**Two-station panel handling gantry**

**Who needs it and why**
- Furniture and panel workshops feed their lines by hand. Two people lift each board off a stack, and boards often stick together.
- Each machine is built to order for one customer's line, about 40 a year.

**Goals**
- Take the top board from a stack, one at a time, and lay it on the line's conveyor.
- Boards up to 2,440 × 1,220 mm and 60 kg, and full-length panels down to 350 mm wide.
- One board every 13 s, even from the bottom of the stack.
- Lay each board within 2 mm of its set place.

**Stations**
- Stack and conveyor centres are 2,000 mm apart. The boards lie with their length across the travel.
- The stack's top is 400 to 1,300 mm above the floor, and the conveyor is at 900 mm.
- The conveyor runs out under one end of the machine and needs an opening 2,900 mm wide and 1,400 mm high.
- At the stack end a forklift turns past, so the support there may be at most 1,150 mm wide.

**Limits**
- Length along the travel: 4,600 mm. Ceiling: 4,200 mm.
- Mass: 1,300 kg with its controls.
- Supply: 400 V three-phase, 4 kW, and compressed air at 6 bar.

**Surroundings and safety**
- Indoors on concrete, in wood dust, two shifts a day.
- A board in the air stays held if the power or the air fails.
- Stop buttons at both ends; electrics to EN 60204-1. The site supplies the fence.

**Cost**
- A mid-priced machine. Cost matters, but a dropped board or a stopped line costs the customer more.

The designer's answer:

**What the stations ask for**

Two boards 1,220 wide with centres 2,000 apart take up 3,220 mm. I set the supports 3,585 apart, which leaves 3,420 between post faces. The traverse gets 2,330 of travel and the lift 1,200, so the gripping face works from 340 to 1,540 above the floor.

From a stack top at 400, the cycle is: down 2.7 s, separate 1.1, up 2.3, cross 2.3, down 1.2, release 0.4, return 1.5. That makes about 11.5 s, with peaks of 1.3 m/s across and 0.6 m/s in the lift.

I estimate ram, gripper and board at 1,850 N and the rest of the carriage at 90 kg, so about 280 kg moves sideways. Both are to be weighed.

**Standing over a conveyor**

| Choice | Alternative | Why it loses |
|---|---|---|
| Beam held at both ends | Held at the stack end only | 2.75 kN at 3,070 mm bends two 180 × 5 posts enough to drop the load by about 7 mm |
| Closed box beam | Open channel, same outline and wall | Torsion constant 33 × 10³ mm⁴ against 98 × 10⁶ |
| Rack and pinion | Ball screw | A 28 mm core over 2.9 m whirls near 630 rpm; a 40 mm lead needs 1,950 |
| Foam-faced suction bars | Separate cups | Narrow panels uncover cups, which must then be moved or shut off |

The stack end gets a closed frame 910 wide. The conveyor end gets a portal 3,900 wide, with 3,530 between its foot plates and 1,640 under its header.

The boards' middle runs 390 mm in front of the beam's. With both posts equally far from the beam, the front one would leave 1,615 − 390 = 1,225 mm where half the opening needs 1,450, and a full board would pass it by 10 mm. So the front post stands 300 further out, which leaves 1,525 and passes a board by 310. The beam's seat is then 150 off the header's middle, and 2.75 kN there bends the header 0.17 mm.

The beam is a 220 × 350 box with 5 mm walls. At mid-span 2.75 kN bends it F·L³/48EI = 0.13 mm. The load hangs at most 390 mm in front of the beam's middle, and the twist moves the ram's foot by about 0.2 mm.

**Two driven axes, one kind of rack**

Stack and conveyor lie on one line, so there is no third axis. Both axes use module 2 racks and the same 30-tooth pinion, 30 mm in pitch radius.

| | Traverse | Lift |
|---|---|---|
| Motor, reduction | 4.8 N m, 7:1 | 6.4 N m, 15:1 |
| Motor speed at full travel speed | 2,900 rpm | 2,870 rpm |
| Force available, 90% efficiency | 1,010 N | 2,880 N |
| Force needed | 280 kg × 2.2 m/s² = 620 N | 189 kg × (9.8 + 2.0) = 2,230 N |
| Guide blocks | four, 38.7 kN each | four, 26.5 kN each |

A quick stop with the ram down loads the guides hard: 189 kg × 6.5 m/s² × 1.87 m = 2.3 kN m. Over the lift blocks' 355 mm spacing that is 3.2 kN a block. The traverse blocks, 368 apart, see 3.1 kN and 0.7 kN of weight.

The lift has no counterweight. Its load is 1,850 × 0.03 / 15 = 3.7 N m at the motor, and the spring-applied brake holds 12 N m.

The ram is a 160 × 100 aluminium extrusion, 2,030 long. With about 130 kg at its foot and 1,515 mm below the lowest block, sideways acceleration bends it 0.3 mm.

**Holding one board and shedding the second**

Three bars have 42 foam cells each. The 126 cells open 0.073 m², which holds 2,190 N at 30 kPa below atmosphere. A 60 kg board accelerating at 2 m/s² with a factor of two needs 1,420 N. A quick stop adds 60 × 6.5 = 390 N sideways, so the foam's friction coefficient must reach 390 / (2,190 − 590) = 0.24; that is to be tested on dusty boards.

Every cell breathes through a 0.8 mm hole, so that bare cells leak little. A 350 mm panel covers 54 cells and needs about 13 kPa.

The end bars stand 1,970 apart and each rises 40 mm on its own air cylinder. One edge lifts while the other lies, then the board rocks the other way. Two stuck 60 kg boards hang on the lifted bar with 1,177 × 1,220 / 2,215 = 648 N. The other two bars push about 100 N, and the bar's own springs and weight add 170, which makes 918 N. A 40 mm cylinder gives 686 N, so the end bars have 50 mm ones: π/4 × (50² − 16²) × 0.6 = 1,057 N. Friction takes about a tenth of that, and the 950 N left hardly exceeds 918 N before the boards are accelerated. The pull must be measured before release; if it falls short, 63 mm cylinders and stronger joints must go in. The control lets an end bar down by venting its cylinder, and its weight and springs lower it. Under pressure the cylinder would push with π/4 × 50² × 0.6 = 1,178 N, and its floating joint bears 1,100 N. The middle bar floats. Two stripper bars then push the board off the foam, reaching 14 mm past its face.

Such a pair pulls at the lifted bar's foam with 648 + 100 = 748 N, and at 30 kPa one bar holds only 2,190 / 3 = 730 N. With boards over 40 kg the control therefore raises an edge only once that bar's vacuum switch reads 45 kPa, which holds 1,095 N.

**Materials and processes at 40 a year**

Saw, laser, press brake and mill suit this volume. The ram and suction bars need extrusion dies of their own, which I accept for their closed sections.

| Pieces | Material | Process and what it asks |
|---|---|---|
| Posts, header | S235 tube | sawn, welded; vent holes |
| Box beam, flanges, ribs | S235 | laser, bend, weld; stress relief before milling |
| Rail and stop pads | S235 bar | welded on, then faced in one holding with the flanges |
| Saddle, risers | 6061-T6 | milled |
| Cheeks, drive plates | S235 | laser blank, milled faces |
| Pinions | 16MnCr5 | turned, hobbed, hardened, ground |
| Ram, suction bars, spines | 6063-T6 | sawn profile; the ram's seats are milled |
| Hangers; cross plates | 5052-H32; 6061-T6 | laser, with bends on the hangers |
| Cover, chain tray, cabinet | DC01 sheet | laser, bend |

Rails and racks lie against milled shoulders 3 mm high, so the fitter pushes them home without measuring.

**Bought parts, cables and air**

Rails, racks, reducers, servo motors, cylinders, ejectors, chains and switchgear are bought. Cables and air climb the rear portal post, follow header and beam, and pass through one chain to the carriage. A second chain takes air and signals to the ram.

Each bar has its own ejector with a normally open suction valve, so a power cut leaves suction on. A 20 l receiver covers lost air: three ejectors use 5.25 l/s, so a fall of 1.8 bar lasts about 7 s. The control has the board set down in that time.

**Building and servicing it**

1. Stand and level the supports on their jack screws, then set the beam on its dowels and bolt it.
2. Fit rails, racks and end stops.
3. Set the ram in its guides on the bench, with the saddle's back open, and hoist both together.
4. Slide each drive into mesh with its jack screw and clamp it.
5. Fit gripper, chains, cables and cover.

The cover comes off with six screws. The bars shift by hand in the spines' slots for another board length.

**Check against the brief**

| Target | Verdict |
|---|---|
| 60 kg, 2,440 × 1,220 | met in lifting by calculation: 2,190 N against 1,420 N; grip in a quick stop to be tested |
| Panels 350 wide | to be tested |
| One board at a time | not shown: for one edge of two stuck 60 kg boards a cylinder has about 950 N after friction against 918 N, so its pull must be measured or its bore raised; by calculation the foam holds the edge, 1,095 N against 748 N; whether the second board lets go is to be tested |
| 13 s a board | 11.5 s by calculation; suction build-up to be tested |
| Within 2 mm | header, beam and ram give about 0.8 mm, but a board askew in the stack is laid askew; no axis can turn it, so the stack needs squaring stops, which aren't in the model yet; whole machine to be tested |
| Stations 2,000 apart | met, 2,330 of travel |
| Stack 400 to 1,300, conveyor 900 | met, face reaches 340 to 1,540 |
| Opening 2,900 × 1,400 | met, 3,530 × 1,640, with 1,615 + 300 − 390 = 1,525 from the boards' middle to the front, against 1,450 |
| Stack-end support 1,150 | met, 1,007 with its stop button |
| Length 4,600 | met, 4,088 |
| Ceiling 4,200 | met, 3,770 with the ram up |
| 1,300 kg | about 1,150 kg estimated; to be weighed |
| 400 V, 4 kW, 6 bar | met; both axes at full speed need about 2.1 / 0.9 = 2.3 kW with the gears' losses and the controls 0.15 kW, which leaves 1.5 kW for losses in motors and drives |
| Board held on failure | missed in a power cut that outlasts the air, or if the tube behind the receiver tears; otherwise provided for, to be tested |
| Wood dust, two shifts | wipers, cover and oiled racks; to be tested |
| Stop buttons at both ends | met, with a third on the cabinet |
| EN 60204-1 | to be tested |
| Mid price | not costed |

**Weak spots to mend**

- The lift's end stops take an overrun at slow speed. They don't catch a falling ram; that rests on the one brake, so nobody may stand below. The ram needs a second, spring-applied brake that grips the lift rails; its force and stopping distance are to be worked out.
- If the power fails, the board stays up only while air lasts. If the tube from the receiver tears in either chain, that air is gone at once. Spring-closed catches on the gripper must reach under both ends of a lifted board; their reach, and the weight they add to the ram, are to be worked out.

The model that follows still lacks the second brake, the catches and the stack's squaring stops. I won't release it until all three are in.

design.py (build123d, millimetres) builds the pieces and their assembly, and ends with product, the parts list, where each made piece names the folder of its shop programs. Its other words: bodies: what moves as one, the first standing still; joins: how the copies of a body hold; joints: a tree, each at 0 in the pose drawn; stops: copies that meet at the end of a range; loops: pins that close a linkage; couples: gears, screws, belts and cables; springs: their two ends; cables: drawn only; order: each copy with the way it comes from, and how far; show: about six seconds of the product at work; stands: false if it is held, hung or bolted down; mounted: what a wall, door or bench holds; yearly: how many are made in a year; spec: the ratings, loads, sizes and flows of such a product; drives: what moves each axis; tools: tool points with their payload. Part 1 of 5:

FILE: design.py
import math
from collections import defaultdict, namedtuple
from contextlib import contextmanager

from build123d import *


UP, DOWN, RIGHT, LEFT, BACK, FRONT = (0, 0, 1), (0, 0, -1), (1, 0, 0), (-1, 0, 0), (0, 1, 0), (0, -1, 0)
BASE = (Align.CENTER, Align.CENTER, Align.MIN)
CUT = Mode.SUBTRACT
BOTH = (-1, 1)
STANCE = Rot(0, 0, 90)  # the gantry is laid out with x along its beam, and stands turned by this
Size = namedtuple("Size", "x y z")
Fold = namedtuple("Fold", "path t r length")  # a sheet's mid-line, thickness, inside radius and length along the bends
Bore = namedtuple("Bore", "kind at way d depth pitch core", defaults=(0, 0))
Guide = namedtuple("Guide", "length rail_w rail_h waist pitch screw hole head sink height gap width body flange over steel bx by thread")
Servo = namedtuple("Servo", "side pilot circle shaft length stack cap")
Chain = namedtuple("Chain", "pitch links radius lanes")  # lanes: place across the chain and diameter of each line in it
Guard = namedtuple("Guard", "size room screws")

# ---- ISO metric threads and heads
PITCH = {4: 0.7, 5: 0.8, 6: 1, 8: 1.25, 10: 1.5, 12: 1.75, 16: 2}
CLEAR = {4: 4.5, 5: 5.5, 6: 6.6, 8: 9, 10: 11, 12: 13, 16: 18}
CAP_HEAD = {4: (7, 3), 5: (8.5, 4), 6: (10, 5), 8: (13, 6), 10: (16, 8)}  # diameter, key
COUNTERBORE = {4: 8, 5: 10, 6: 11, 8: 15, 10: 18}
SINK = {4: 4.5, 6: 7, 8: 8.5, 10: 10.5}
HEXAGON = {5: (8, 3.5, 4.7), 6: (10, 4, 5.2), 8: (13, 5.3, 6.8), 10: (16, 6.4, 8.4), 12: (18, 7.5, 10.8), 16: (24, 10, 14.8)}  # flats, head, nut
WASHER = {10: (10.5, 20, 2), 16: (17, 30, 3)}
LEAD_IN, BUSH_CHAMFER, RUNNING_PLAY, SLIP = 0.8, 0.5, 0.05, 0.04
G_EIGHTH, G_QUARTER = (9.73, 0.907), (13.16, 1.337)  # ISO 228 pipe threads

# ---- Supports
SEAT_Z = 2000
SPAN = 3585
POST = 180
FRAME_W = 910
PORTAL_W, PORTAL_D = 3600, 150
PORTAL_OUT = 300  # added to the portal's width in front, where the boards hang
HEADER_H = 360
SILL_H, SILL_Z = 150, 95
WALL = 5
TUBE_R = 10
VENT = 6
FOOT = Size(400, 190, 15)
ANCHOR_GRID = (344, 136)  # for M16 floor anchors
LEVEL_GRID = (244, 136)
GUSSET_T, GUSSET_TIP = 12, 10
FOOT_GUSSET, FOOT_GUSSET_Y = (105, 270), 33
FRAME_GUSSET, HEADER_GUSSET, SEAT_GUSSET_Y = (70, 140), (85, 330), 122
SEAT = Size(330, 400, 20)
SEAT_BOLT_GRID = (135, 330, 3, 2)
SEAT_DOWELS, DOWEL_SLOT = [(90, -165), (90, 165)], 18  # one meets a hole in the beam's flange, the other a slot
DOWEL_PRESS, DOWEL_PLAY = 0.03, 0.1  # under and over an m6 dowel
HOOK_D, HOOK_REACH, HOOK_RISE, HOOK_R, HOOK_X, HOOK_Z = 16, 300, 90, 32, -13, 640
COIL_R, COIL_TURNS = 110, 6

# ---- Beam; places on its front face are x along it and y above its middle
BEAM_W, BEAM_H, BEAM_OVER = 220, 350, 160
FLANGE_T = 15
BEAM_Z = SEAT_Z + SEAT.z + FLANGE_T + BEAM_H / 2
BEAM_TOP, BEAM_UNDER = BEAM_Z + BEAM_H / 2, BEAM_Z - BEAM_H / 2
BEAM_L = SPAN + 2 * (BEAM_OVER - WALL)
CHANNEL = Fold([(s * (BEAM_H - WALL) / 2, y) for s, y in ((1, WALL - BEAM_W), (1, -WALL / 2), (-1, -WALL / 2), (-1, WALL - BEAM_W))], WALL, WALL, BEAM_L)
DIAPHRAGM_T, DIAPHRAGM_HOLE, DIAPHRAGM_CLIP, DIAPHRAGM_X = 8, 100, 15, (50, 1190, 2395, 3535)
RIB_T, RIB_LOW, RIB_HIGH, RIB_STEP, RIB_SLOPE, RIB_X = 15, 88, 60, 165, 15, 55
PAD_T, SHOULDER = 12, 3  # rails and racks are pushed against milled shoulders
RAIL_X, RAIL_Y = 1892, 155
LOWER_PAD_W, UPPER_PAD_W, UPPER_PAD_Y = 36, 80, 133
PAD_L = 3040
STOP_PAD, STOP_PAD_X = Size(460, 100, 10), (430, 3295)
SPARE_AT, SPARE_GRID = (1405, -40), (45, 45)  # tapped holes for a further switch cam
BUFFER_X = (445, 3365)
STOP, STOP_GRID = Size(65, 80, 70), (36, 56)
BUFFER, BUFFER_SCREWS, BUFFER_SEAT = Size(62, 80, 25), 28, 8
SLEEPER, SLEEPER_X = Size(80, 140, 12), (340, 710, 1040, 1640, 2240, 2840)
TRAY_X, TRAY_Y = 1930, 25
TRAY = Fold([(-69, 67), (-69, 1), (69, 1), (69, 67)], 2, 2, 1960)
TRAY_TONGUE, CHAIN_SLEEPER = (690, 120), 3  # the floor runs on under the chain to the end of its travel
SCANNER, SCANNER_X, SCANNER_Y, SCANNER_SCREWS, SCANNER_SEAT = Size(310, 60, 60), (1345, 2205), -30, 260, 8
CLEAT, CLEAT_GAP, CLEAT_SCREWS = Size(124, 20, 19), (98, 14), 110
BEAM_CLEAT_X, BEAM_CLEAT_Y, HEADER_CLEAT_Y, POST_CLEAT_Z = 3220, -35, (450, 1000, 1550), (1250, 1550)

# ---- Guides, racks and pinions
X_GUIDE = Guide(3000, 28, 26, 20.5, 80, 8, 9, 14, 12, 42, 6, 90, 58, 16, 97.4, 70, 52, 72, 10)  # profile rail 30, flanged block
Z_GUIDE = Guide(1880, 23, 22, 16.6, 60, 6, 7, 11, 9, 36, 5.5, 70, 47, 14, 84, 58, 45, 57, 8)  # profile rail 25, flanged block
MODULE, TEETH, PRESSURE_ANGLE, BACKLASH = 2, 30, 20, 0.18
TOOTH = math.pi * MODULE
PINION_R = MODULE * TEETH / 2
PINION_L, PINION_FACE, PINION_HUB, PINION_RECESS = 59, 26, 52, (42, 7)
END_WASHER_D = 41
KEY, KEY_SEAT, KEY_WAY = Size(45, 10, 8), 5, 3.3  # DIN 6885 A
RACK_TEETH, RACK_SCREWS, X_RACKS, Z_RACKS = 216, 12, 2, 1  # teeth and screws of one length; lengths on each axis
RACK_L = RACK_TEETH * TOOTH
RACK_SIDE, RACK_SCREW_PITCH, RACK_HOLE_Y = 24, 113, -12
RACK_BACK = RACK_SIDE - MODULE  # from the pitch line
RACK_Y = 91  # pitch line
UPPER_LAND = (RACK_Y + RACK_BACK - UPPER_PAD_Y, RAIL_Y - X_GUIDE.rail_w / 2 - UPPER_PAD_Y)  # the rack lies under it and the rail on it
LOWER_LAND = (-LOWER_PAD_W / 2, -X_GUIDE.rail_w / 2)
SPRING_PIN, SPRING_PIN_TOP = (6, 30), 20  # ISO 8752, in drilled holes

# ---- Carriage; places on the saddle are x from the ram and y above the beam's middle
CARRIAGE_X = 1790
TRAVERSE, LIFT = (-1050, 1280), (-1150, 50)
SADDLE_W, SADDLE_LOW, SADDLE_HIGH, SADDLE_T = 556, -205, 250, 20
SADDLE_BACK = -BEAM_W / 2 - PAD_T - X_GUIDE.height
SADDLE_FRONT = SADDLE_BACK - SADDLE_T
PINION_PASS = 70
X_GUARD, Z_GUARD = Guard(Size(96, 70, 42), 42, (76, -33)), Guard(Size(80, 100, 78), 63, (60, -57))
GUARD_LIP, GUARD_SINK, GUARD_APRON = PINION_R - MODULE - 3, 26, (18, 30)
X_BLOCK_X = 184
Z_RAIL_X, Z_BLOCK_Y = 55, (-155, 200)
RISER, RISER_SINK = Size(190, 100, 50), 13
RISER_RIB = (Z_GUIDE.width / 2 - Z_RAIL_X, 10)  # its flanks; the left block is pushed against the first
DOWEL = (10, 24)  # in saddle and ram
STRIKER, STRIKER_SCREWS = Size(40, 130, 40), (50, 3)  # behind each edge of the saddle, so that the whole buffer is struck
X_PINION, Z_PINION = (-184, RACK_Y - PINION_R), (150, 160)
DRIVE_PLATE, DRIVE_GRID, DRIVE_SLOT = Size(180, 130, 15), (150, 90), 15
JACK_BAR, JACK_Y = Size(180, 20, 15), -85
CHEEK_T, CHEEK_REACH, CHEEK_X, CHEEK_TOE, CHEEK_SCREW_X = 20, 162, (128, 250), (88, 32), (145, 190, 235)
ANVIL, ANVIL_TONGUE, ANVIL_SCREWS = Size(160, 80, 15), (80, 24), (55, 3)  # the tongue reaches between the rails, under the whole buffer
X_SLOW_ZONE, Z_SLOW_ZONE = 150, 40  # from a slow-down switch to its final limit
X_LIMIT_X, X_SLOW_Y, SWITCH_GAP = (-75, -10), (-44, 0), 2
X_SWITCHES = [*[(x, 0) for x in X_LIMIT_X], *[(x + s * X_SLOW_ZONE, y) for x, y, s in zip(X_LIMIT_X, X_SLOW_Y, BOTH)]]
SWITCH_D, SWITCH_L = 12, 72  # M12 x 1 barrel
SWITCH_BRACKET = Fold([(-42, 2.5), (0, 2.5), (0, 175)], 5, 5, 50)
SWITCH_BRACKET_AT, SWITCH_BRACKET_SCREWS, Z_SWITCH_Y = (-112, -72), (-28, 28), 17
BOX, BOX_SCREWS, BOX_EAR, BOX_AT = Size(76, 86, 70), 104, 5, (-240, -135)
OILER, OILER_SCREWS, OILER_AT = Size(110, 130, 90), 90, (184, -50)
WIPER_D, WIPER_L, WIPER_REACH, WIPER_COLLAR = 10, 78, (60, 40), (18, 3)
FELT_TEETH, FELT_W, FELT_PLAY, FELT_ROOM = 18, 20, 0.2, 44
FELT_R = MODULE * FELT_TEETH / 2
X_WIPER = (X_PINION[0] + 29 * TOOTH, RACK_Y - FELT_R)  # in mesh over the whole travel
Z_WIPER = (0, -PINION_R - FELT_R)  # in the lift guard, where it oils the pinion
COVER_T, COVER_BACK, COVER_FRONT, COVER_H = 1.5, -150, -560, 453
COVER_SIDE = (SADDLE_W + COVER_T) / 2
COVER = Fold([(-COVER_SIDE, 0), (-COVER_SIDE, COVER_FRONT - COVER_BACK), (COVER_SIDE, COVER_FRONT - COVER_BACK), (COVER_SIDE, 0)], COVER_T, 25, COVER_H)
COVER_NOTCH, COVER_SCREW_Y = (40, 110), (-170, -100, 200)
OIL_SIGHT = (90, 14)
ARM_X, ARM_Y, ARM_TOP, ARM_W, ARM_H, ARM_T = -260, -195, 2682, 106, 104, 3
ARM = Fold([(s * (ARM_W - ARM_T) / 2, y) for s, y in ((1, -ARM_H), (1, -ARM_T / 2), (-1, -ARM_T / 2), (-1, -ARM_H))], ARM_T, 3, 580)
ARM_POST = Size(100, 150, 128)
SHELF = Size(90, 110, ARM_T)  # under the first links of the traverse chain
ARM_FOOT, ARM_FOOT_X, ARM_SCREW_X = Size(234, 166, 8), -201, (-185, -155, -125)
ARM_CLEAT_AT = (103, 18)  # on the arm's foot

# ---- Bought drives: catalogue faces, with z = 0 on the flange and the shaft along +z
X_SERVO = Servo(100, 95, 115, 19, 170, 88, 30)
Z_SERVO = Servo(130, 110, 145, 22, 150, 70, 38)
SERVO_FLANGE, SERVO_SHAFT_L, SERVO_BEARING, SERVO_ROOM = 12, 45, (52, 25, 15), -24
SERVO_PLUG, ENCODER_D = 28, 70
SERVO_WALL, SERVO_END, BRAKE_L = 7, 16, 28
REDUCER_SIDE, REDUCER_PILOT, REDUCER_CIRCLE, REDUCER_FLANGE, REDUCER_BARREL = 115, 110, 130, 12, 90
OUTPUT_D, OUTPUT_SHOULDER, OUTPUT_END, KEY_Z = 32, 17, 68, 42
OUTPUT_BEARING, BEVEL_BEARING = (68, 40, 15), (47, 20, 14)
OUTPUT_BEARING_Z, INPUT_BEARING_Z, WHEEL_BEARING_Z, NECK_BEARING_Z = (4, -44), 38, (-104, -174), (58, 130)
TAPER_BEARING = (68, 40, 19)  # two 32008 back to back carry the lift pinion
LIP_SEAL, LIP_SEAL_Z = (62, 40, 7), 5
RING_GEAR, PLANET_Z, PLANET_PIN = 93, (-82, -58), 12
X_RATIO, Z_PLANETARY, Z_BEVEL = 7, 5, 3
X_REDUCER_L, BEVEL_Z, NECK_L, NECK_D = 145, -125, 205, 64
HUB_SCREW = (18, 8, 19)

# ---- Ram; heights on it are above its foot
RAM = Size(160, 100, 2030)
RAM_Y, RAM_Z = SADDLE_FRONT - RISER.z - Z_GUIDE.height - RAM.y / 2, 1690
RAM_WALL, RAM_SIDE_WALL, LEDGE = 16, 8, 37
RAM_SLOT_X, RAM_GROOVE_Y, RAM_GROOVE = 45, 34, (2.5, 8)
Z_RAIL_Z = 1080
LAND_W, LAND_Z = 2 * Z_RAIL_X - Z_GUIDE.rail_w, 110  # left standing between the rail seats
OVERRUN = 5  # from the end of the lift's range to the buffer
LIMIT_MARGIN = 3  # from the end of the lift's range to its final limit
DOG, DOG_SCREWS = Size(50, 20, 6), 28
RAM_BOX_Z = 222
ANCHOR, ANCHOR_T, ANCHOR_SCREWS = Size(40, 115, 50), 5, 28

# ---- Cable chains
X_CHAIN = Chain(62.5, 27, 100, dict(air=(32, 12), lift_power=(18, 12), traverse_power=(4, 12), lift_encoder=(-9, 8), traverse_encoder=(-20, 8), signals=(-32, 10)))
Z_CHAIN = Chain(70, 37, 130, dict(air=(-15, 12), signals=(15, 10)))
LINK_W, LINK_R, LINK_CHEEK, LINK_PLAY, LINK_RELIEF = 100, 28.5, 4, 0.3, 12
LINK_BAR, LINK_ROOM = (30, 4), 41
PIN_D, PIN_HEAD = 16, 22
CHAIN_FLOOR, CHAIN_FOOT, CHAIN_FOOT_SCREWS = 29, 60, 50
CHAIN_FLANGE, CHAIN_FLANGE_GRID = 36, (68, 60)
CABLE_GRIP_T, CABLE_GRIP_X = 6, 33
X_CHAIN_START = (SLEEPER_X[CHAIN_SLEEPER] - CHAIN_FOOT, TRAY_Y, BEAM_TOP + SLEEPER.z + TRAY.t + CHAIN_FLOOR)
Z_CHAIN_START = (CARRIAGE_X, -430, 2060)
X_CHAIN_TOP = X_CHAIN_START[2] + 2 * X_CHAIN.radius

# ---- Suction frame
T_SLOT = [(4.1, 1), (4.1, -4.5), (9.5, -4.5), (9.5, -7), (4.3, -12.2)]  # half of a profile slot 8
SLOT_LIP = 4.5
SHOE, SHOE_Y = Size(340, 180, 10), 95  # two brackets, each drawn onto its own face of the ram
SHOE_GRID, SHOE_WINDOW, WINDOW_R = (300, 110), (110, 80, 30), 20
SHOE_WALL, SHOE_SCREW_GRID, SHOE_SCREW_Z = Size(160, 95, 10), (44, 40), 52
SHOE_SLOT = (14, DOWEL[0] + 0.3)
SHOE_GUSSET, SHOE_GUSSET_T, SHOE_GUSSET_X = [(0, 0), (125, 0), (125, 10), (75, 32), (8, 93), (0, 93)], 8, 70
SPINE, SPINE_X = Size(40, 80, 2260), 150
SPINE_Y, BAR_Y = -390, (-1385, -560, 585)  # as set by hand in the slots
SPINE_TOP, SPINE_CORE = RAM_Z - SHOE.z, 6.8
CROSS, CROSS_SCREWS = Size(436, 100, 10), 64
ROD_X, ROD_D, ROD_COLLAR, STROKE = 194, 16 - RUNNING_PLAY, 20, 40
STUD, STUD_RELIEF, TOMMY = (8, 12), (6.2, 2.5), 5
PEEL_STUD, PEEL_STUD_RELIEF = (10, 12), (7.8, 3)  # in the peel cylinder's rod
GUIDE_BLOCK, GUIDE_SCREWS = Size(44, 90, 50), 64
BUSH, SMALL_BUSH = (16, 22, 16, 28, 3), (12, 18, 20, 24, 3)  # bore, outside, length, flange, its thickness
STOP_RING = (40, 17, 10)
MOUNT_D, MOUNT_H, MOUNT_STUD = 30, 20, 10  # rubber mounts, on which a bar rocks 2 degrees along its length and 5 across
FLOAT_D, FLOAT_CASE, FLOAT_H, FLOAT_THREAD = 24, 18, 34, 13
SPRING_OD, SPRING_WIRE, SPRING_COILS, SPRING_FREE = 38, 2.5, 9, 90
BAR, BAR_TOP = Size(858, 120, 45), 1550
BAR_WALL, BAR_SLOT_Y, BAR_GROOVE, BAR_PORT_X = 4, 35, (3, 12), 405
BAR_ROOM = [(46, 4), (46, 14), (53, 14), (53, 29), (22, 29), (22, 41), (11, 41), (11, 23)]  # half of the vacuum chamber
CAP_T, CAP_SCREW_GRID = 10, (106, 31)
GASKET_T, CAP_BOSS_H, CAP_BOSS_D = 1.5, 1.2, 7.5  # the cap seats on its bosses with the gasket squeezed by a fifth
FOAM_T, CELL, CELL_GRID = 15, (36, 18), (40, 56, 21, 2)  # cells
JET, JET_MOUTH = 0.8, 4
HANGER_X, HANGER_H, HANGER_T, HANGER_SCREW_X = 225.5, 155, 5, 30
HANGER = Fold([(48, HANGER_T / 2), (0, HANGER_T / 2), (0, HANGER_H - HANGER_T / 2), (-55, HANGER_H - HANGER_T / 2)], HANGER_T, 7, BAR.y)
HANGER_WAIST = [(35, 60), (75, 34), (122, 34), (134, 52), (HANGER_H, 52)]  # height, half width
ROD_L = HANGER_H - HANGER_T - MOUNT_H - 2  # ends clear of the hanger
SPRING_L = SPINE_TOP - GUIDE_BLOCK.z - BAR_TOP
COLLAR_L = SPRING_L - BUSH[4] - STROKE - MOUNT_H
PEEL_BORE, PEEL_SIDE, PEEL_L, PEEL_GRID, PEEL_ROD, PEEL_NOSE, PEEL_STROKE, PEEL_PORT = 50, 65.5, 95, 46.5, 16, 8, 50, 8.2  # ISO 21287 cylinder 50 x 50
PEEL_SPACER, PEEL_PASS = Size(66, 66, 15), 24
PEEL_Z = SPINE_TOP + CROSS.z + PEEL_SPACER.z
PEEL_OUT = (PEEL_STROKE + STROKE) / 2  # the bar meets its own stops 5 before either end of the cylinder
PEEL_LINK_D, PEEL_LINK_L = 14, PEEL_Z - PEEL_NOSE - PEEL_OUT - BAR_TOP - FLOAT_H
STRIPPER_X, STRIPPER_Y, STRIPPER_APART, STRIPPER_STROKE = 190, (-1165, 295), 46, 100
STRIPPER_BAR, STRIPPER_TOP = Size(600, 20, 20), 1596
STRIPPER_ROD, STRIPPER_LINK = (SMALL_BUSH[0] - RUNNING_PLAY, 360), Size(20, 68, 8)
HOLDER, HOLDER_X, HOLDER_SCREWS = Size(80, 90, 15), -18, 56
PENCIL_D, PENCIL_L, PENCIL_CAP, PENCIL_NOSE, PENCIL_TIP, PENCIL_THREAD = 20, 152, 12, (16, 1.5, 17), 38, 16  # ISO 6432 cylinder 16 x 100
PUSH_ROD = (12, SPINE_TOP + HOLDER.z - PENCIL_TIP + 9 - STRIPPER_TOP - STRIPPER_LINK.z)
ELBOW_MOUTH = (18.5, 0, 12)
HOSE_CLIP, HOSE_CLIP_Y, HOSE_HEIGHT = Size(50, 14, 26), (-980, 60), 18
VALVE_PLATE, VALVE_Y, VALVE_SCREWS = Size(340, 190, 6), -715, 150
EJECTOR, EJECTOR_Y, ISLAND, ISLAND_Y, UNIT_SCREWS, UNIT_SEAT = Size(150, 28, 50), (-6, 70, 32), Size(150, 50, 50), -60, 130, 10
BOARD_SENSOR_AT, BOARD_SENSOR_DROP = (100, -27), 50

# ---- Rear post and cabinet
DUCT, DUCT_Y, DUCT_Z, DUCT_SCREWS, DUCT_EXIT_Z = Size(90, 1650, 40), 1715, 1125, 450, 760
DUCT_WINDOW = (110, 32)
BASE_BOX, BASE_BOX_Z, BASE_BOX_GRID = Size(140, 180, 80), 400, (116, 204)
REGULATOR_Y, REGULATOR_Z, REGULATOR_SCREWS = 40, 900, 60
TANK_D, TANK_L, TANK_Y, TANK_AXIS, TANK_GRID = 206, 680, 1150, 125, (400, 240)  # behind the header
STATION, STATION_BASE, STATION_WALL, STATION_GRID, STATION_Z = Size(68, 68, 53), 27, 2.5, (40, 54), 1200
LEAD_D, LEAD_CLIP, LEAD_OFF, LEAD_Z, LEAD_Y = 5, Size(24, 12, 8), 10, 1656, 82  # the stop stations' leads
SIDE_CLEAT_Z = 1400
CABINET, CABINET_X, CABINET_Y, CABINET_Z = Size(650, 450, 1460), 3195, 2855, 100
SKIN, LID_T, RETURN = 1.5, 3, 30
SHELL_X, SHELL_Y = (CABINET.x - SKIN) / 2, (CABINET.y - SKIN) / 2
SHELL = Fold([(RETURN - SHELL_X, SHELL_Y), (-SHELL_X, SHELL_Y), (-SHELL_X, -SHELL_Y), (SHELL_X, -SHELL_Y), (SHELL_X, SHELL_Y), (SHELL_X - RETURN, SHELL_Y)], SKIN, 1.5, CABINET.z - 2 * LID_T)
DOOR_W, DOOR_H, DOOR_D, DOOR_GAP = 614, 1440, 18, 2
SEAL_W, SEAL_T = 10, 3  # the door's rim squeezes the foam by a third
DOOR = Fold([(s * (DOOR_W - SKIN) / 2, y) for s, y in ((1, -DOOR_D), (1, -SKIN / 2), (-1, -SKIN / 2), (-1, -DOOR_D))], SKIN, 1.5, DOOR_H)
HINGE_D, HINGE_L, HINGE_PIN, HINGE_Z, LOCK_X, DOOR_SWING = 12, 60, 7, 500, 268, 140
LOCK_D, LOCK_FLATS = 19, 16
CABINET_FOOT, FOOT_TOE = Fold([(80, 1.5), (1.5, 1.5), (1.5, 80)], 3, 3, CABINET_Z), 45
LAMP_AT, LAMP_D, LAMP_STEM, LENS_H, EYE_GRID = (-203, -135), 42, 140, 40, (590, 390)
GLAND_AT = [(170, -40), (230, -100)]
PANEL, PANEL_GRID, SPACER = Size(560, 1300, 4), (500, 1240), (25, 20)
DIN_L, DIN_Y, DIN_SCREWS, TRUNK_Y, TRUNK = 480, (500, 240, -480), 450, (370, 110, -330), Size(480, 40, 60)
# units in the cabinet's walls: centre along the wall, height above its middle, cut-out, screw grid
WALL_UNITS = {"Isolator": (95, 595, (44, 44), (58, 58)), "Mains inlet": (10, -665, (100, 70), (136, 90)), "Touch screen": (0, 480, (190, 136), (206, 152)),
              **{name: (0, height, (124, 124), (140, 140)) for name, height in (("Filter fan", -350), ("Exit filter", 560))}}
WALL_SIDES = {"Isolator": -1, "Mains inlet": -1, "Filter fan": 1, "Exit filter": 1}
EARTH_NUT_Z, LUG_T, LUG_MOUTH, LOCK_WASHER = 2.5, 1.7, (18, 0, 2.75), (11, 6.4, 0.7)
POST_EARTH, SHELL_EARTH, DOOR_EARTH = (40, 560), (60, -480), (-220, -330)  # studs: along the wall and up
STOP_BUTTON_Z, RESET_X = 300, -90
# units on the mounting plate and on its rails: size, places
PLATE_UNITS = {"Servo drive": (Size(90, 200, 180), [(-20, -110), (100, -110)]), "Mains filter": (Size(60, 200, 85), [(-205, -110)]), "Braking resistor": (Size(40, 200, 60), [(-120, -110), (210, -110)])}
RAIL_UNITS = {"Breaker": (Size(54, 85, 70), [(-180, 0)]), "Contactor": (Size(45, 80, 90), [(-90, 0), (-35, 0)]), "Safety relay": (Size(45, 100, 115), [(50, 0)]),
              "Power supply": (Size(60, 125, 115), [(150, 0)]), "Control fuse": (Size(36, 85, 70), [(210, 0)]), "PLC": (Size(180, 90, 80), [(60, 1)]),
              "Terminal row": (Size(360, 50, 55), [(0, 2)])}


# ---- Hole patterns
def grid(dx, dy, nx=2, ny=2, z=0, at=(0, 0)):
    return [(at[0] + (i - (nx - 1) / 2) * dx, at[1] + (j - (ny - 1) / 2) * dy, z) for i in range(nx) for j in range(ny)]


def row(pitch, count=2, z=0, at=(0, 0)):
    return grid(pitch, 0, count, 1, z, at)


def column(pitch, count=2, z=0, at=(0, 0)):
    return grid(0, pitch, 1, count, z, at)


def bolt_square(circle, z=0):
    return grid(circle / math.sqrt(2), circle / math.sqrt(2), z=z)


def drilled(points, d, depth, way=DOWN, kind="drill"):
    return [Bore(kind, p, way, d, depth) for p in points]


def reamed(points, d, depth, way=DOWN):
    return drilled(points, d, depth, way, "ream")


def sunk(points, screw, depth, sink, way=DOWN):
    return drilled(points, CLEAR[screw], depth, way) + drilled(points, COUNTERBORE[screw], sink, way, "counterbore")


def countersunk(points, screw, depth, way=DOWN):
    return [Bore("countersink", p, way, CLEAR[screw], depth, core=2.24 * screw) for p in points]


def tapped(points, d, depth, way=DOWN, blind=False, pitch=None):
    pitch = pitch or PITCH[d]
    return [Bore("tap", p, way, d, depth, pitch, depth + 3 * pitch if blind else 0) for p in points]


def rail_points(guide, z=0, at=(0, 0)):
    return row(guide.pitch, int((guide.length - 18) // guide.pitch) + 1, z, at)


def rack_points(lengths, z=0, at=(0, RACK_HOLE_Y)):
    """The screws of a rack, and the pin in the middle of each length."""
    pins = row(RACK_L, lengths, z, at)
    return [p for pin in pins for p in row(RACK_SCREW_PITCH, RACK_SCREWS, z, pin)], pins


def guide_seat_holes(depth):
    """For both rails and the rack on the beam's face."""
    bolts, pins = rack_points(X_RACKS, 0, (X_RACK_X, RACK_Y - RACK_HOLE_Y))
    return tapped([p for s in BOTH for p in rail_points(X_GUIDE, 0, (RAIL_X, s * RAIL_Y))], 8, depth) + tapped(bolts, 6, depth) + drilled(pins, SPRING_PIN[0], depth)


def pad_holes(y):
    holes = [hole._replace(at=(hole.at[0] - RAIL_X, hole.at[1] - y, PAD_T)) for hole in guide_seat_holes(PAD_T)]
    return [hole for hole in holes if abs(hole.at[1]) < UPPER_PAD_W / 2]


def station_screws(z=0):
    return grid(*STATION_GRID, z=z)[::3]


def guard_screws(guard, z=0, at=(0, 0)):
    return row(guard.screws[0], 2, z, (at[0], at[1] + guard.screws[1]))


def guard_holes(guard):
    return drilled(guard_screws(guard, guard.size.z), COUNTERBORE[5], GUARD_SINK, kind="counterbore") + drilled(guard_screws(guard), CLEAR[5], guard.size.z - GUARD_SINK, UP)


def on_ledge(points):
    return [(Z_RACK_X + y, RAM.y / 2 - RAM_WALL, Z_RACK_Z + x) for x, y, _ in points]


X_RACK_X = CARRIAGE_X + X_PINION[0] + 24 * TOOTH
Z_RACK_Z = BEAM_Z + Z_PINION[1] - RAM_Z + 92 * TOOTH
Z_RACK_X = Z_PINION[0] - PINION_R
STOP_BACK = BUFFER.z + STOP.x / 2
X_STOP_X = (BUFFER_X[0] - STOP_BACK, BUFFER_X[1] + STOP_BACK)
Z_STOP_Z = (BEAM_Z + SADDLE_LOW - ANVIL.z - LIFT[1] - OVERRUN - STOP_BACK - RAM_Z, BEAM_Z + SADDLE_HIGH + ANVIL.z - LIFT[0] + OVERRUN + STOP_BACK - RAM_Z)
Z_SWITCH_Z = BEAM_Z + SWITCH_BRACKET_AT[1]
# One track of dogs is the final limit at both ends, the other slows the lift down before it
DOG_AT = [(y, Z_SWITCH_Z - RAM_Z - end - s * (DOG.x / 2 + LIMIT_MARGIN - early)) for y, early in ((Z_SWITCH_Y, 0), (-Z_SWITCH_Y, Z_SLOW_ZONE)) for s, end in zip(BOTH, LIFT)]
STRIKER_AT = row(SADDLE_W - STRIKER.x)
POST_CLIP_Z, BEAM_CLIP_X, HEADER_CLIP_Y = (1400, 1580), range(300, 3400, 600), range(-1500, 1600, 600)

FOOT_HOLES = tapped(grid(*LEVEL_GRID, z=FOOT.z), 12, FOOT.z) + drilled([*grid(*ANCHOR_GRID, z=FOOT.z), (0, 0, FOOT.z)], CLEAR[16], FOOT.z)  # the middle one vents the post
TIE_HOLES, SILL_HOLES = (drilled([(0, -height / 2, FRAME_W / 2 - POST)], VENT, WALL, BACK) for height in (POST, SILL_H))
HEADER_HOLES = (drilled([(0, -HEADER_H / 2, PORTAL_W / 2 - WALL)], VENT, WALL, BACK)
                + tapped([(s * CLEAT_SCREWS / 2, HEADER_H / 2, PORTAL_W / 2 - WALL - y) for y in HEADER_CLEAT_Y for s in BOTH], 5, WALL, FRONT)
                + tapped([(PORTAL_D / 2, LEAD_Z + LEAD_OFF + HEADER_H / 2 - SEAT_Z, PORTAL_W / 2 - WALL - y) for y in HEADER_CLIP_Y], 4, WALL, LEFT)
                + tapped([(PORTAL_D / 2, z, PORTAL_W / 2 - WALL - TANK_Y - y) for y, z, _ in grid(*TANK_GRID)], 6, WALL, LEFT))
STATION_HOLES = [(x, STATION_Z - FOOT.z + z) for x, z, _ in station_screws()] + [(-LEAD_OFF, z - FOOT.z) for z in POST_CLIP_Z]  # across a post's face, and up
BUTTON_POST_HOLES = tapped([(-x, POST / 2, z) for x, z in STATION_HOLES], 4, WALL, FRONT)
FRONT_POST_HOLES = tapped([(PORTAL_D / 2, y, z) for y, z in STATION_HOLES], 4, WALL, LEFT)
REAR_POST_HOLES = (tapped([(-PORTAL_D / 2, DUCT_Y - (PORTAL_W - POST) / 2, DUCT_Z - FOOT.z + k * DUCT_SCREWS) for k in (-1, 0, 1)], 5, WALL, RIGHT)
                   + tapped([(x, POST / 2, BASE_BOX_Z - FOOT.z + z) for x, z, _ in grid(*BASE_BOX_GRID)], 5, WALL, FRONT)
                   + tapped([(s * CLEAT_SCREWS / 2, POST / 2, z - FOOT.z) for z in POST_CLEAT_Z for s in BOTH], 5, WALL, FRONT)
                   + tapped([(PORTAL_D / 2, REGULATOR_Y + s * REGULATOR_SCREWS / 2, REGULATOR_Z - FOOT.z) for s in BOTH], 5, WALL, LEFT)
                   + tapped([(PORTAL_D / 2, s * CLEAT_SCREWS / 2, SIDE_CLEAT_Z - FOOT.z) for s in BOTH], 5, WALL, LEFT)
                   + drilled([(HOOK_X, POST / 2, HOOK_Z - FOOT.z)], HOOK_D, WALL, FRONT))
SEAT_HOLES = tapped(grid(*SEAT_BOLT_GRID, SEAT.z), 16, SEAT.z) + reamed([(*p, SEAT.z) for p in SEAT_DOWELS], 12 - DOWEL_PRESS, SEAT.z)
FLANGE_HOLES = drilled(grid(*SEAT_BOLT_GRID), CLEAR[16], FLANGE_T, UP) + reamed([(*SEAT_DOWELS[0], 0)], 12 + DOWEL_PLAY, FLANGE_T, UP)
LOWER_PAD_HOLES, UPPER_PAD_HOLES = pad_holes(-RAIL_Y), pad_holes(UPPER_PAD_Y)
STOP_PAD_HOLES = [tapped(grid(*STOP_GRID, z=STOP_PAD.z, at=(x - pad, 0)), 10, STOP_PAD.z) for x, pad in zip(X_STOP_X, STOP_PAD_X)]
FACE_HOLES = guide_seat_holes(WALL) + tapped([p for x in X_STOP_X for p in grid(*STOP_GRID, at=(x, 0))], 10, WALL) + tapped(grid(*SPARE_GRID, at=SPARE_AT), 6, WALL)
CHANNEL_HOLES = ([hole._replace(at=(hole.at[1], 0, hole.at[0] - SPAN / 2), way=FRONT) for hole in FACE_HOLES]
                 + tapped([(-BEAM_H / 2, -BEAM_W / 2 - SCANNER_Y, x + (s * SCANNER_SCREWS - SPAN) / 2) for x in SCANNER_X for s in BOTH], 5, WALL, RIGHT)
                 + tapped([(-BEAM_H / 2, -BEAM_W / 2 - LEAD_Y - LEAD_OFF, x - SPAN / 2) for x in BEAM_CLIP_X], 4, WALL, RIGHT)
                 + tapped([(BEAM_H / 2, (s * CLEAT_SCREWS - BEAM_W) / 2 - BEAM_CLEAT_Y, BEAM_CLEAT_X - SPAN / 2) for s in BOTH], 5, WALL, LEFT))
SLEEPER_HOLES = tapped(column(CHAIN_FOOT_SCREWS, z=SLEEPER.z), 5, SLEEPER.z)
STOP_HOLES = drilled(grid(*STOP_GRID, z=STOP.z), CLEAR[10], STOP.z) + tapped(column(BUFFER_SCREWS, 2, STOP.z / 2, (STOP.x / 2, 0)), 6, 15, LEFT, True)
SADDLE_HOLES = (sunk([p for x, y, _ in grid(2 * X_BLOCK_X, 2 * RAIL_Y) for p in grid(X_GUIDE.bx, X_GUIDE.by, z=SADDLE_T, at=(x, y))], 10, SADDLE_T, SINK[10])
                + sunk([p for s in BOTH for y in Z_BLOCK_Y for p in grid(Z_GUIDE.by, Z_GUIDE.bx, at=(s * Z_RAIL_X, y))], 8, SADDLE_T, RISER_SINK, UP)
                + sunk([(x, Z_PINION[1] + s * DRIVE_GRID[0] / 2, 0) for s in BOTH for x in CHEEK_SCREW_X], 10, SADDLE_T, SINK[10], UP)
                + tapped(grid(*DRIVE_GRID, z=SADDLE_T, at=X_PINION), 10, SADDLE_T) + tapped(guard_screws(X_GUARD, SADDLE_T, X_PINION), 5, SADDLE_T)
                + tapped(row(DRIVE_GRID[0], 2, SADDLE_T, (X_PINION[0], X_PINION[1] + JACK_Y)), 8, SADDLE_T)
                + tapped([(*p, SADDLE_T) for p in X_SWITCHES], SWITCH_D, SADDLE_T, pitch=1) + tapped([(*X_WIPER, SADDLE_T)], WIPER_D, SADDLE_T)
                + tapped([p for at in STRIKER_AT for p in column(*STRIKER_SCREWS, SADDLE_T, at)], 10, SADDLE_T)
                + reamed([p for y in Z_BLOCK_Y for p in row(2 * Z_RAIL_X, 2, SADDLE_T, (0, y))], DOWEL[0] - DOWEL_PRESS, SADDLE_T)
                + tapped(column(BOX_SCREWS, 2, SADDLE_T, BOX_AT) + row(OILER_SCREWS, 2, SADDLE_T, OILER_AT)
                         + column(SWITCH_BRACKET_SCREWS[1], 2, SADDLE_T, (SWITCH_BRACKET_AT[0] + SWITCH_BRACKET_SCREWS[0], SWITCH_BRACKET_AT[1])), 6, SADDLE_T)
                + tapped(row(*ANVIL_SCREWS, SADDLE_T / 2, (0, SADDLE_HIGH)) + [(x, SADDLE_HIGH, SADDLE_T / 2) for x in ARM_SCREW_X], 10, 21, FRONT, True)
                + tapped(row(*ANVIL_SCREWS, SADDLE_T / 2, (0, SADDLE_LOW)), 10, 21, BACK, True)
                + [h for s in BOTH for h in tapped([(s * SADDLE_W / 2, y, SADDLE_T / 2) for y in COVER_SCREW_Y], 5, 11, (-s, 0, 0), True)])
RISER_HOLES = (drilled([p for at in row(2 * Z_RAIL_X) for p in grid(Z_GUIDE.by, Z_GUIDE.bx, z=RISER.z, at=at)], CLEAR[8], RISER.z)
               + reamed(row(2 * Z_RAIL_X, z=RISER.z), DOWEL[0] + SLIP, RISER.z))
STRIKER_HOLES = sunk(column(*STRIKER_SCREWS, STRIKER.z), 10, STRIKER.z, SINK[10])
CHEEK_HOLES = (tapped([(x, 0, CHEEK_T / 2) for x in CHEEK_SCREW_X], 10, 24, BACK, True)
               + tapped(row(DRIVE_GRID[1], 2, CHEEK_T / 2, (Z_PINION[0], CHEEK_REACH)), 10, 21, FRONT, True)
               + tapped([(Z_PINION[0] - JACK_Y, CHEEK_REACH, CHEEK_T / 2)], 8, 18, FRONT, True))
LIFT_GUARD_HOLES = guard_holes(Z_GUARD) + tapped([(*Z_WIPER, Z_GUARD.size.z)], WIPER_D, Z_GUARD.size.z - Z_GUARD.room)
DRIVE_PLATE_HOLES = sunk(bolt_square(REDUCER_CIRCLE), 8, DRIVE_PLATE.z, SINK[8], UP) + tapped(guard_screws(Z_GUARD), 5, 10, UP, True)
JACK_BAR_HOLES = drilled(row(DRIVE_GRID[0], z=JACK_BAR.z), CLEAR[8], JACK_BAR.z) + tapped([(0, -JACK_BAR.y / 2, JACK_BAR.z / 2)], 6, JACK_BAR.y, BACK)
ANVIL_HOLES = drilled(row(*ANVIL_SCREWS, ANVIL.z, (0, (ANVIL.y - SADDLE_T) / 2 - 5)), CLEAR[10], ANVIL.z)
END_WASHER_HOLES = countersunk([(0, 0, PINION_RECESS[1])], 8, PINION_RECESS[1])
ARM_FOOT_HOLES = drilled([(x - ARM_FOOT_X, 0, ARM_FOOT.z) for x in ARM_SCREW_X], CLEAR[10], ARM_FOOT.z) + tapped(column(CLEAT_SCREWS, 2, ARM_FOOT.z, ARM_CLEAT_AT), 5, ARM_FOOT.z)
RAM_HOLES = (tapped([(s * Z_RAIL_X, RAM.y / 2, Z_RAIL_Z + z) for s in BOTH for z, _, _ in rail_points(Z_GUIDE)], 6, RAM_WALL, FRONT)
             + tapped([(x, RAM.y / 2 + SHOULDER, at + z) for at in Z_STOP_Z for z, x, _ in grid(*STOP_GRID)], 10, RAM_WALL + SHOULDER, FRONT)
             + [h for s in BOTH for h in tapped([(x, s * RAM.y / 2, SHOE_SCREW_Z + z) for x, z, _ in grid(*SHOE_SCREW_GRID)], 10, RAM_WALL, (0, -s, 0))]
             + [h for s in BOTH for h in reamed([(0, s * RAM.y / 2, SHOE_SCREW_Z)], DOWEL[0] - DOWEL_PRESS, RAM_WALL, (0, -s, 0))]
             + tapped(on_ledge(rack_points(Z_RACKS)[0]), 6, RAM_WALL, BACK) + drilled(on_ledge(rack_points(Z_RACKS)[1]), SPRING_PIN[0], RAM_WALL, BACK)
             + tapped([(-RAM.x / 2, y, z + s * DOG_SCREWS / 2) for y, z in DOG_AT for s in BOTH], 4, RAM_SIDE_WALL, RIGHT))
DOG_HOLES = countersunk(row(DOG_SCREWS, z=DOG.z), 4, DOG.z)
ANCHOR_HOLES = (drilled([(RAM_SLOT_X - CHAIN_FLOOR, 0, s * ANCHOR_SCREWS / 2) for s in BOTH], CLEAR[6], ANCHOR_T, BACK)
                + tapped(column(CHAIN_FOOT_SCREWS, at=(0, RAM_Y - RAM.y / 2 - Z_CHAIN_START[1])), 5, ANCHOR_T, RIGHT))
SHOE_HOLES = drilled(grid(*SHOE_GRID, z=SHOE.z), CLEAR[8], SHOE.z)
SHOE_WALL_HOLES = drilled(grid(*SHOE_SCREW_GRID, z=SHOE_WALL.z, at=(0, SHOE_SCREW_Z - SHOE_WALL.y / 2)), CLEAR[10], SHOE_WALL.z)
CROSS_HOLES = (drilled(grid(2 * SPINE_X, CROSS_SCREWS, z=CROSS.z), CLEAR[8], CROSS.z) + drilled(row(2 * ROD_X, z=CROSS.z), BUSH[3] + 1, CROSS.z)
               + drilled(grid(2 * ROD_X, GUIDE_SCREWS, z=CROSS.z), CLEAR[6], CROSS.z) + drilled(grid(PEEL_GRID, PEEL_GRID, z=CROSS.z), CLEAR[8], CROSS.z) + drilled([(0, 0, CROSS.z)], PEEL_PASS, CROSS.z))
PEEL_SPACER_HOLES = drilled(grid(PEEL_GRID, PEEL_GRID, z=PEEL_SPACER.z), CLEAR[8], PEEL_SPACER.z) + drilled([(0, 0, PEEL_SPACER.z)], PEEL_PASS, PEEL_SPACER.z)
GUIDE_BLOCK_HOLES = reamed([(0, 0, GUIDE_BLOCK.z)], BUSH[1], GUIDE_BLOCK.z) + tapped(column(GUIDE_SCREWS, z=GUIDE_BLOCK.z), 6, 14, blind=True)
ROD_HOLES = tapped([(0, 0, 0)], 8, MOUNT_STUD + 3, UP, True) + drilled([(ROD_D / 2, 0, ROD_L - 10)], TOMMY, ROD_D, LEFT)
PEEL_LINK_HOLES = drilled([(PEEL_LINK_D / 2, 0, PEEL_LINK_L / 2)], TOMMY, PEEL_LINK_D, LEFT)
BAR_HOLES = (tapped(row(ROD_X, 3, BAR.z), 8, STUD[1] + 1, blind=True) + tapped(row(2 * BAR_PORT_X, z=BAR.z), G_QUARTER[0], BAR.z - BAR_ROOM[-1][1], pitch=G_QUARTER[1])
             + [Bore("countersink", p, UP, JET, BAR_WALL, core=JET_MOUTH) for p in grid(*CELL_GRID)]
             + [h for s in BOTH for h in tapped([(s * BAR.x / 2, y, BAR.z / 2 + z) for y, z, _ in grid(*CAP_SCREW_GRID)], 4, 12, (-s, 0, 0), True)])
BAR_CAP_HOLES = sunk(grid(*CAP_SCREW_GRID, z=CAP_T), 4, CAP_T + CAP_BOSS_H, SINK[4])
HOLDER_HOLES = (drilled(column(HOLDER_SCREWS, 2, HOLDER.z, (SPINE_X - STRIPPER_X - HOLDER_X, 0)), CLEAR[8], HOLDER.z) + reamed([(-HOLDER_X, -STRIPPER_APART / 2, HOLDER.z)], SMALL_BUSH[1], HOLDER.z)
                + tapped([(-HOLDER_X, STRIPPER_APART / 2, HOLDER.z)], PENCIL_NOSE[0], HOLDER.z, pitch=PENCIL_NOSE[1]))
STRIPPER_LINK_HOLES = drilled(column(STRIPPER_APART, z=STRIPPER_LINK.z), CLEAR[6], STRIPPER_LINK.z)
STRIPPER_BAR_HOLES = countersunk(row(2 * STRIPPER_X), 6, STRIPPER_BAR.z, UP)
STRIPPER_ROD_HOLES = tapped([(0, 0, 0)], 6, 14, UP, True)
PUSH_ROD_HOLES = STRIPPER_ROD_HOLES + tapped([(0, 0, PUSH_ROD[1])], 6, 14, blind=True) + drilled([(PUSH_ROD[0] / 2, 0, PUSH_ROD[1] / 2)], TOMMY, PUSH_ROD[0], LEFT)
VALVE_PLATE_HOLES = (drilled(grid(2 * SPINE_X, VALVE_SCREWS, z=VALVE_PLATE.z), CLEAR[8], VALVE_PLATE.z) + tapped([(*BOARD_SENSOR_AT, VALVE_PLATE.z)], SWITCH_D, VALVE_PLATE.z, pitch=1)
                     + tapped([p for y in (*EJECTOR_Y, ISLAND_Y) for p in row(UNIT_SCREWS, 2, VALVE_PLATE.z, (0, y))], 4, VALVE_PLATE.z))
ROOF_HOLES = drilled(grid(*EYE_GRID, z=LID_T), CLEAR[8], LID_T) + drilled([(*LAMP_AT, LID_T)], CLEAR[12], LID_T)
FLOOR_HOLES = drilled([(*p, LID_T) for p in GLAND_AT], 32.5, LID_T)
SPACER_HOLES = tapped([(0, 0, SPACER[1])], 8, SPACER[1])
PANEL_HOLES = (drilled(grid(*PANEL_GRID, z=PANEL.z), CLEAR[8], PANEL.z)
               + tapped([p for y in DIN_Y + TRUNK_Y for p in row(DIN_SCREWS, 2, PANEL.z, (0, y))] + [p for size, places in PLATE_UNITS.values() for at in places for p in column(size.y + 16, 2, PANEL.z, at)], 4, PANEL.z))

# ---- Where leads and hoses enter the bought units, in each unit's own coordinates
BOX_TOP_PORTS = row(48, 2, 45, (0, BOX.y / 2))
BOX_SIDE_PORTS = column(11, 7, 40, (BOX.x / 2, 0))
BASE_BOX_PORTS = [(x, BASE_BOX.y / 2, z) for x, z in ((-28, 48), (-4, 48), (27, 37), (27, 53), (42, 68), (44, 13), (44, 26), (44, 39), (-POST_EARTH[0], 11))]
BASE_SIDE_PORTS, FENCE_SOCKET = column(24, 2, 30, (-BASE_BOX.x / 2, 50)), (-BASE_BOX.x / 2, -30, 40)
BASE_PLUGS = row(52, 2, 42, (0, -BASE_BOX.y / 2))
OILER_PORTS, OILER_PLUG = row(30, 2, 60, (0, -15)), (-OILER.x / 2, -37.5, 25)
REGULATOR_PORTS, REGULATOR_BRANCH, REGULATOR_PLUG = row(110, 2, 35, (0, -40)), (42, -15, 35), (40, -100, 25)
TANK_PORT, STATION_PORT = (TANK_L / 2, 0, TANK_AXIS), (0, STATION.y / 2, STATION_BASE / 2)
EJECTOR_PORTS = {"vacuum": row(EJECTOR.x, z=32), "air": (30, 0, EJECTOR.z), "plug": (50, 0, EJECTOR.z)}
ISLAND_PORTS = {"front": row(30, 4, 14, (0, -ISLAND.y / 2)), "ends": grid(ISLAND.x, 11, 2, 4, 12), "feeds": row(18, 3, ISLAND.z, (-30, 0)), "air": (16, 0, ISLAND.z),
                "plug": (45, 13, ISLAND.z), "dump": (45, -11, ISLAND.z)}
PENCIL_PORTS = [(0, PENCIL_D / 2, z) for z in (-PENCIL_CAP / 2, PENCIL_CAP / 2 - PENCIL_L)]
SCANNER_PORT, INLET_PORT = (0, -SCANNER.y / 2, 12), (0, -20, 55)
PORT_L, HOOD_L = 8, 60


# ---- Features that many pieces share
def place(origin, z=UP, x=None):
    return Plane(origin=origin, x_dir=x or (RIGHT if abs(Vector(z).X) < 0.5 else BACK), z_dir=z).location


def slab(size, at=(0, 0, 0), mode=Mode.ADD):
    with Locations(at):
        Box(*size, align=BASE, mode=mode)


def boss(d, z0, z1, mode=Mode.ADD):
    with Locations((0, 0, z0)):
        Cylinder(d / 2, z1 - z0, align=BASE, mode=mode)


def pegs(points, d, length, way=UP, mode=Mode.ADD):
    with Locations(*[place(p, way) for p in points]):
        Cylinder(d / 2, length, align=BASE, mode=mode)


def ports(points, d, way=UP):
    """Glands or push-in collars for leads of diameter d."""
    pegs(points, d + 6, PORT_L, way)
    pegs(points, d + 0.4, PORT_L, way, CUT)


def rounded_slab(x, y, r, z0, z1, mode=Mode.ADD):
    with BuildSketch(Plane.XY.offset(z0)) as outline:
        RectangleRounded(x, y, r)
    extrude(outline.sketch, z1 - z0, mode=mode)


def hexagon(flats, z0, z1, mode=Mode.ADD):
    with BuildSketch(Plane.XY.offset(z0)) as outline:
        RegularPolygon(flats / 2, 6, major_radius=False)
    extrude(outline.sketch, z1 - z0, mode=mode)


def outline_of(points, mode=Mode.ADD):
    area = sum(a[0] * b[1] - b[0] * a[1] for a, b in zip(points, [*points[1:], points[0]]))
    Polygon(*(points if area > 0 else points[::-1]), align=None, mode=mode)


def symmetric(half):
    return [*half, *[(-x, y) for x, y in reversed(half)]]


def t_slots(*mouths):
    """Profile slots; each mouth is x, y and the angle by which it is turned from facing +y."""
    with Locations(*[Location((x, y, 0), angle) for x, y, angle in mouths]):
        outline_of(symmetric(T_SLOT), CUT)


def cut_holes(holes):
    alike = defaultdict(list)
    for hole in holes:
        alike[hole._replace(at=None)].append(hole.at)
    for hole, points in alike.items():
        pegs(points, hole.d, hole.depth, hole.way, CUT)
        if hole.kind == "tap" and hole.core:
            pegs(points, hole.d - hole.pitch, hole.core, hole.way, CUT)
        if hole.kind == "countersink":
            with Locations(*[place(p, hole.way) for p in points]):
                Cone(hole.core / 2, hole.d / 2, (hole.core - hole.d) / 2, align=BASE, mode=CUT)


def plate(size, holes=(), corner=0):
    with BuildPart() as piece:
        with BuildSketch() as outline:
            Rectangle(size[0], size[1])
            if corner:
                fillet(outline.vertices(), corner)
        extrude(amount=size[2])
        cut_holes(holes)
    return piece.part


def cut_plate(points, thickness):
    with BuildPart() as piece:
        with BuildSketch():
            outline_of(points)
        extrude(amount=thickness)
    return piece.part


def gusset(foot, height):
    return cut_plate([(0, 0), (foot, 0), (foot, GUSSET_TIP), (GUSSET_TIP, height), (0, height)], GUSSET_T)


def tube(x, y, length, holes=(), wall=WALL, r=TUBE_R):
    with BuildPart() as piece:
        with BuildSketch():
            RectangleRounded(x, y, r)
            RectangleRounded(x - 2 * wall, y - 2 * wall, r - wall, mode=CUT)
        extrude(amount=length)
        cut_holes(holes)
    return piece.part


def sleeve(outside, bore, length):
    with BuildPart() as piece:
        boss(outside, 0, length)
        boss(bore, 0, length, CUT)
    return piece.part


def fold(sheet):
    with BuildSketch() as section:
        with BuildLine():
            FilletPolyline(*sheet.path, radius=sheet.r + sheet.t / 2)
        trace(line_width=sheet.t)
    extrude(section.sketch, sheet.length / 2, dir=UP, both=True)

def turn(profile):
    """Revolves (diameter, z) points about z."""
    with BuildSketch(Plane.XZ) as section:
        outline_of([(d / 2, z) for d, z in profile])
    revolve(section.sketch, Axis.Z)


# ---- Narrow frame and portal
def make_foot_plate():
    return plate(FOOT, FOOT_HOLES, 5)


def make_foot_gusset():
    return gusset(*FOOT_GUSSET)


def make_frame_gusset():
    return gusset(*FRAME_GUSSET)


def make_header_gusset():
    return gusset(*HEADER_GUSSET)


def make_frame_post():
    return tube(POST, POST, SEAT_Z - FOOT.z - WALL)


def make_button_post():
    return tube(POST, POST, SEAT_Z - FOOT.z - WALL, BUTTON_POST_HOLES)


def make_frame_tie():
    return tube(POST, POST, FRAME_W - 2 * POST, TIE_HOLES)


def make_frame_sill():
    return tube(POST, SILL_H, FRAME_W - 2 * POST, SILL_HOLES)


def make_post_cap():
    return plate((POST, POST, WALL), corner=TUBE_R)


def make_front_post():
    return tube(PORTAL_D, POST, SEAT_Z - FOOT.z - HEADER_H, FRONT_POST_HOLES)


def make_rear_post():
    return tube(PORTAL_D, POST, SEAT_Z - FOOT.z - HEADER_H, REAR_POST_HOLES)


def make_header():
    return tube(PORTAL_D, HEADER_H, PORTAL_W + PORTAL_OUT - 2 * WALL, HEADER_HOLES)


def make_header_cap():
    return plate((PORTAL_D, HEADER_H, WALL), corner=TUBE_R)


def make_seat_plate():
    return plate(SEAT, SEAT_HOLES, 5)


def make_hose_hook():
    with BuildPart() as hook:
        with BuildLine():
            FilletPolyline((0, -WALL, 0), (0, HOOK_REACH, 0), (0, HOOK_REACH, HOOK_RISE), radius=HOOK_R)
        with BuildSketch(Plane.XZ):
            Circle(HOOK_D / 2)
        sweep()
    return hook.part


# ---- Beam: welded, stress relieved at 600 C, then milled on its rail pads, stop pads and flanges in one holding
def make_beam_channel(holes=CHANNEL_HOLES):
    with BuildPart() as channel:
        fold(CHANNEL)
        cut_holes(holes)
    return channel.part


def make_beam_back():
    return plate((BEAM_L, BEAM_H, WALL), drilled([(0, 0, WALL)], 2 * VENT, WALL))


def make_diaphragm():
    with BuildPart() as diaphragm:
        with BuildSketch() as outline:
            Rectangle(BEAM_W - 2 * WALL, BEAM_H - 2 * WALL)
            chamfer(outline.vertices(), DIAPHRAGM_CLIP)
            Circle(DIAPHRAGM_HOLE / 2, mode=CUT)
        extrude(amount=DIAPHRAGM_T)
    return diaphragm.part


def make_beam_end():
    with BuildPart() as end:
        with BuildSketch() as outline:
            Rectangle(BEAM_W, BEAM_H)
            fillet(outline.vertices().group_by(Axis.X)[0], CHANNEL.r + WALL)
        extrude(amount=WALL)
    return end.part


def make_beam_flange():
    with BuildPart() as flange:
        with BuildSketch():
            RectangleRounded(SEAT.x, SEAT.y, 5)
            with Locations(SEAT_DOWELS[1]):
                SlotOverall(DOWEL_SLOT, 12 + DOWEL_PLAY, rotation=90, mode=CUT)
        extrude(amount=FLANGE_T)
        cut_holes(FLANGE_HOLES)
    return flange.part


def make_beam_rib():
    return cut_plate([(0, 0), (RIB_LOW, 0), (RIB_LOW, RIB_STEP), (RIB_HIGH, RIB_STEP + RIB_SLOPE), (RIB_HIGH, BEAM_H - RIB_SLOPE), (RIB_HIGH - RIB_SLOPE, BEAM_H), (0, BEAM_H)], RIB_T)


def rail_pad(width, land, holes):
    """A flat bar, milled down to its seats on either side of a land."""
    low, high = land
    with BuildPart() as pad:
        slab((PAD_L, width, PAD_T))
        slab((PAD_L, high - low, SHOULDER), (0, (low + high) / 2, PAD_T))
        cut_holes(holes)
    return pad.part


def make_upper_pad():
    return rail_pad(UPPER_PAD_W, UPPER_LAND, UPPER_PAD_HOLES)


def make_lower_pad():
    return rail_pad(LOWER_PAD_W, LOWER_LAND, LOWER_PAD_HOLES)


def make_left_stop_pad():
    return plate(STOP_PAD, STOP_PAD_HOLES[0])


def make_right_stop_pad():
    return plate(STOP_PAD, STOP_PAD_HOLES[1])


def make_sleeper():
    return plate(SLEEPER, SLEEPER_HOLES)


def make_chain_tray():
    with BuildPart() as tray:
        fold(TRAY)
        slab((TRAY_TONGUE[1], TRAY.t, TRAY_TONGUE[0]), (0, TRAY.t / 2, -TRAY.length / 2 - TRAY_TONGUE[0]))
        pegs([(s * CHAIN_FOOT_SCREWS / 2, 0, x - TRAY_X) for x in SLEEPER_X for s in BOTH], CLEAR[5], TRAY.t, BACK, CUT)
    return tray.part


def make_stop_block():
    return plate(STOP, STOP_HOLES)


# ---- Carriage
def make_saddle():
    with BuildPart() as saddle:
        with BuildSketch():
            with Locations((0, (SADDLE_LOW + SADDLE_HIGH) / 2)):
                Rectangle(SADDLE_W, SADDLE_HIGH - SADDLE_LOW)
            with Locations(X_PINION):
                Circle(PINION_PASS / 2, mode=CUT)
        extrude(amount=SADDLE_T)
        cut_holes(SADDLE_HOLES)
    return saddle.part


def pinion_guard(shape):
    """Closes round a pinion to 3 from the rack's tips, so that no finger enters either nip."""
    slab(shape.size, (0, GUARD_LIP - shape.size.y / 2, 0))
    boss(PINION_PASS, 0, shape.room, CUT)


def make_traverse_guard():
    with BuildPart() as guard:
        pinion_guard(X_GUARD)
        cut_holes(guard_holes(X_GUARD))
    return guard.part


def make_lift_guard():
    with BuildPart() as guard:
        slab((Z_GUARD.size.x, *GUARD_APRON), (0, GUARD_LIP + GUARD_APRON[0] / 2, 0))  # round the hub, beside the rack
        pinion_guard(Z_GUARD)
        pegs([(*Z_WIPER, 0)], FELT_ROOM, Z_GUARD.room, UP, CUT)
        cut_holes(LIFT_GUARD_HOLES)
    return guard.part


def make_riser():
    left, right = RISER_RIB
    with BuildPart() as riser:
        slab(RISER)
        slab((right - left, RISER.y, SHOULDER), ((left + right) / 2, 0, RISER.z))
        cut_holes(RISER_HOLES)
    return riser.part


def make_striker():
    return plate(STRIKER, STRIKER_HOLES)


def cheek_outline(stock=0):
    (inner, outer), (toe, toe_w), top = CHEEK_X, CHEEK_TOE, CHEEK_REACH + stock
    with BuildSketch() as outline:
        outline_of([(inner, -stock), (outer, -stock), (outer, top), (toe, top), (toe, CHEEK_REACH - toe_w), (inner, CHEEK_REACH - toe_w)])
        fillet(outline.vertices().sort_by_distance((inner, CHEEK_REACH - toe_w, 0))[0], 9)
    return outline.sketch


def make_cheek():
    with BuildPart() as cheek:
        extrude(cheek_outline(), CHEEK_T)
        cut_holes(CHEEK_HOLES)
    return cheek.part
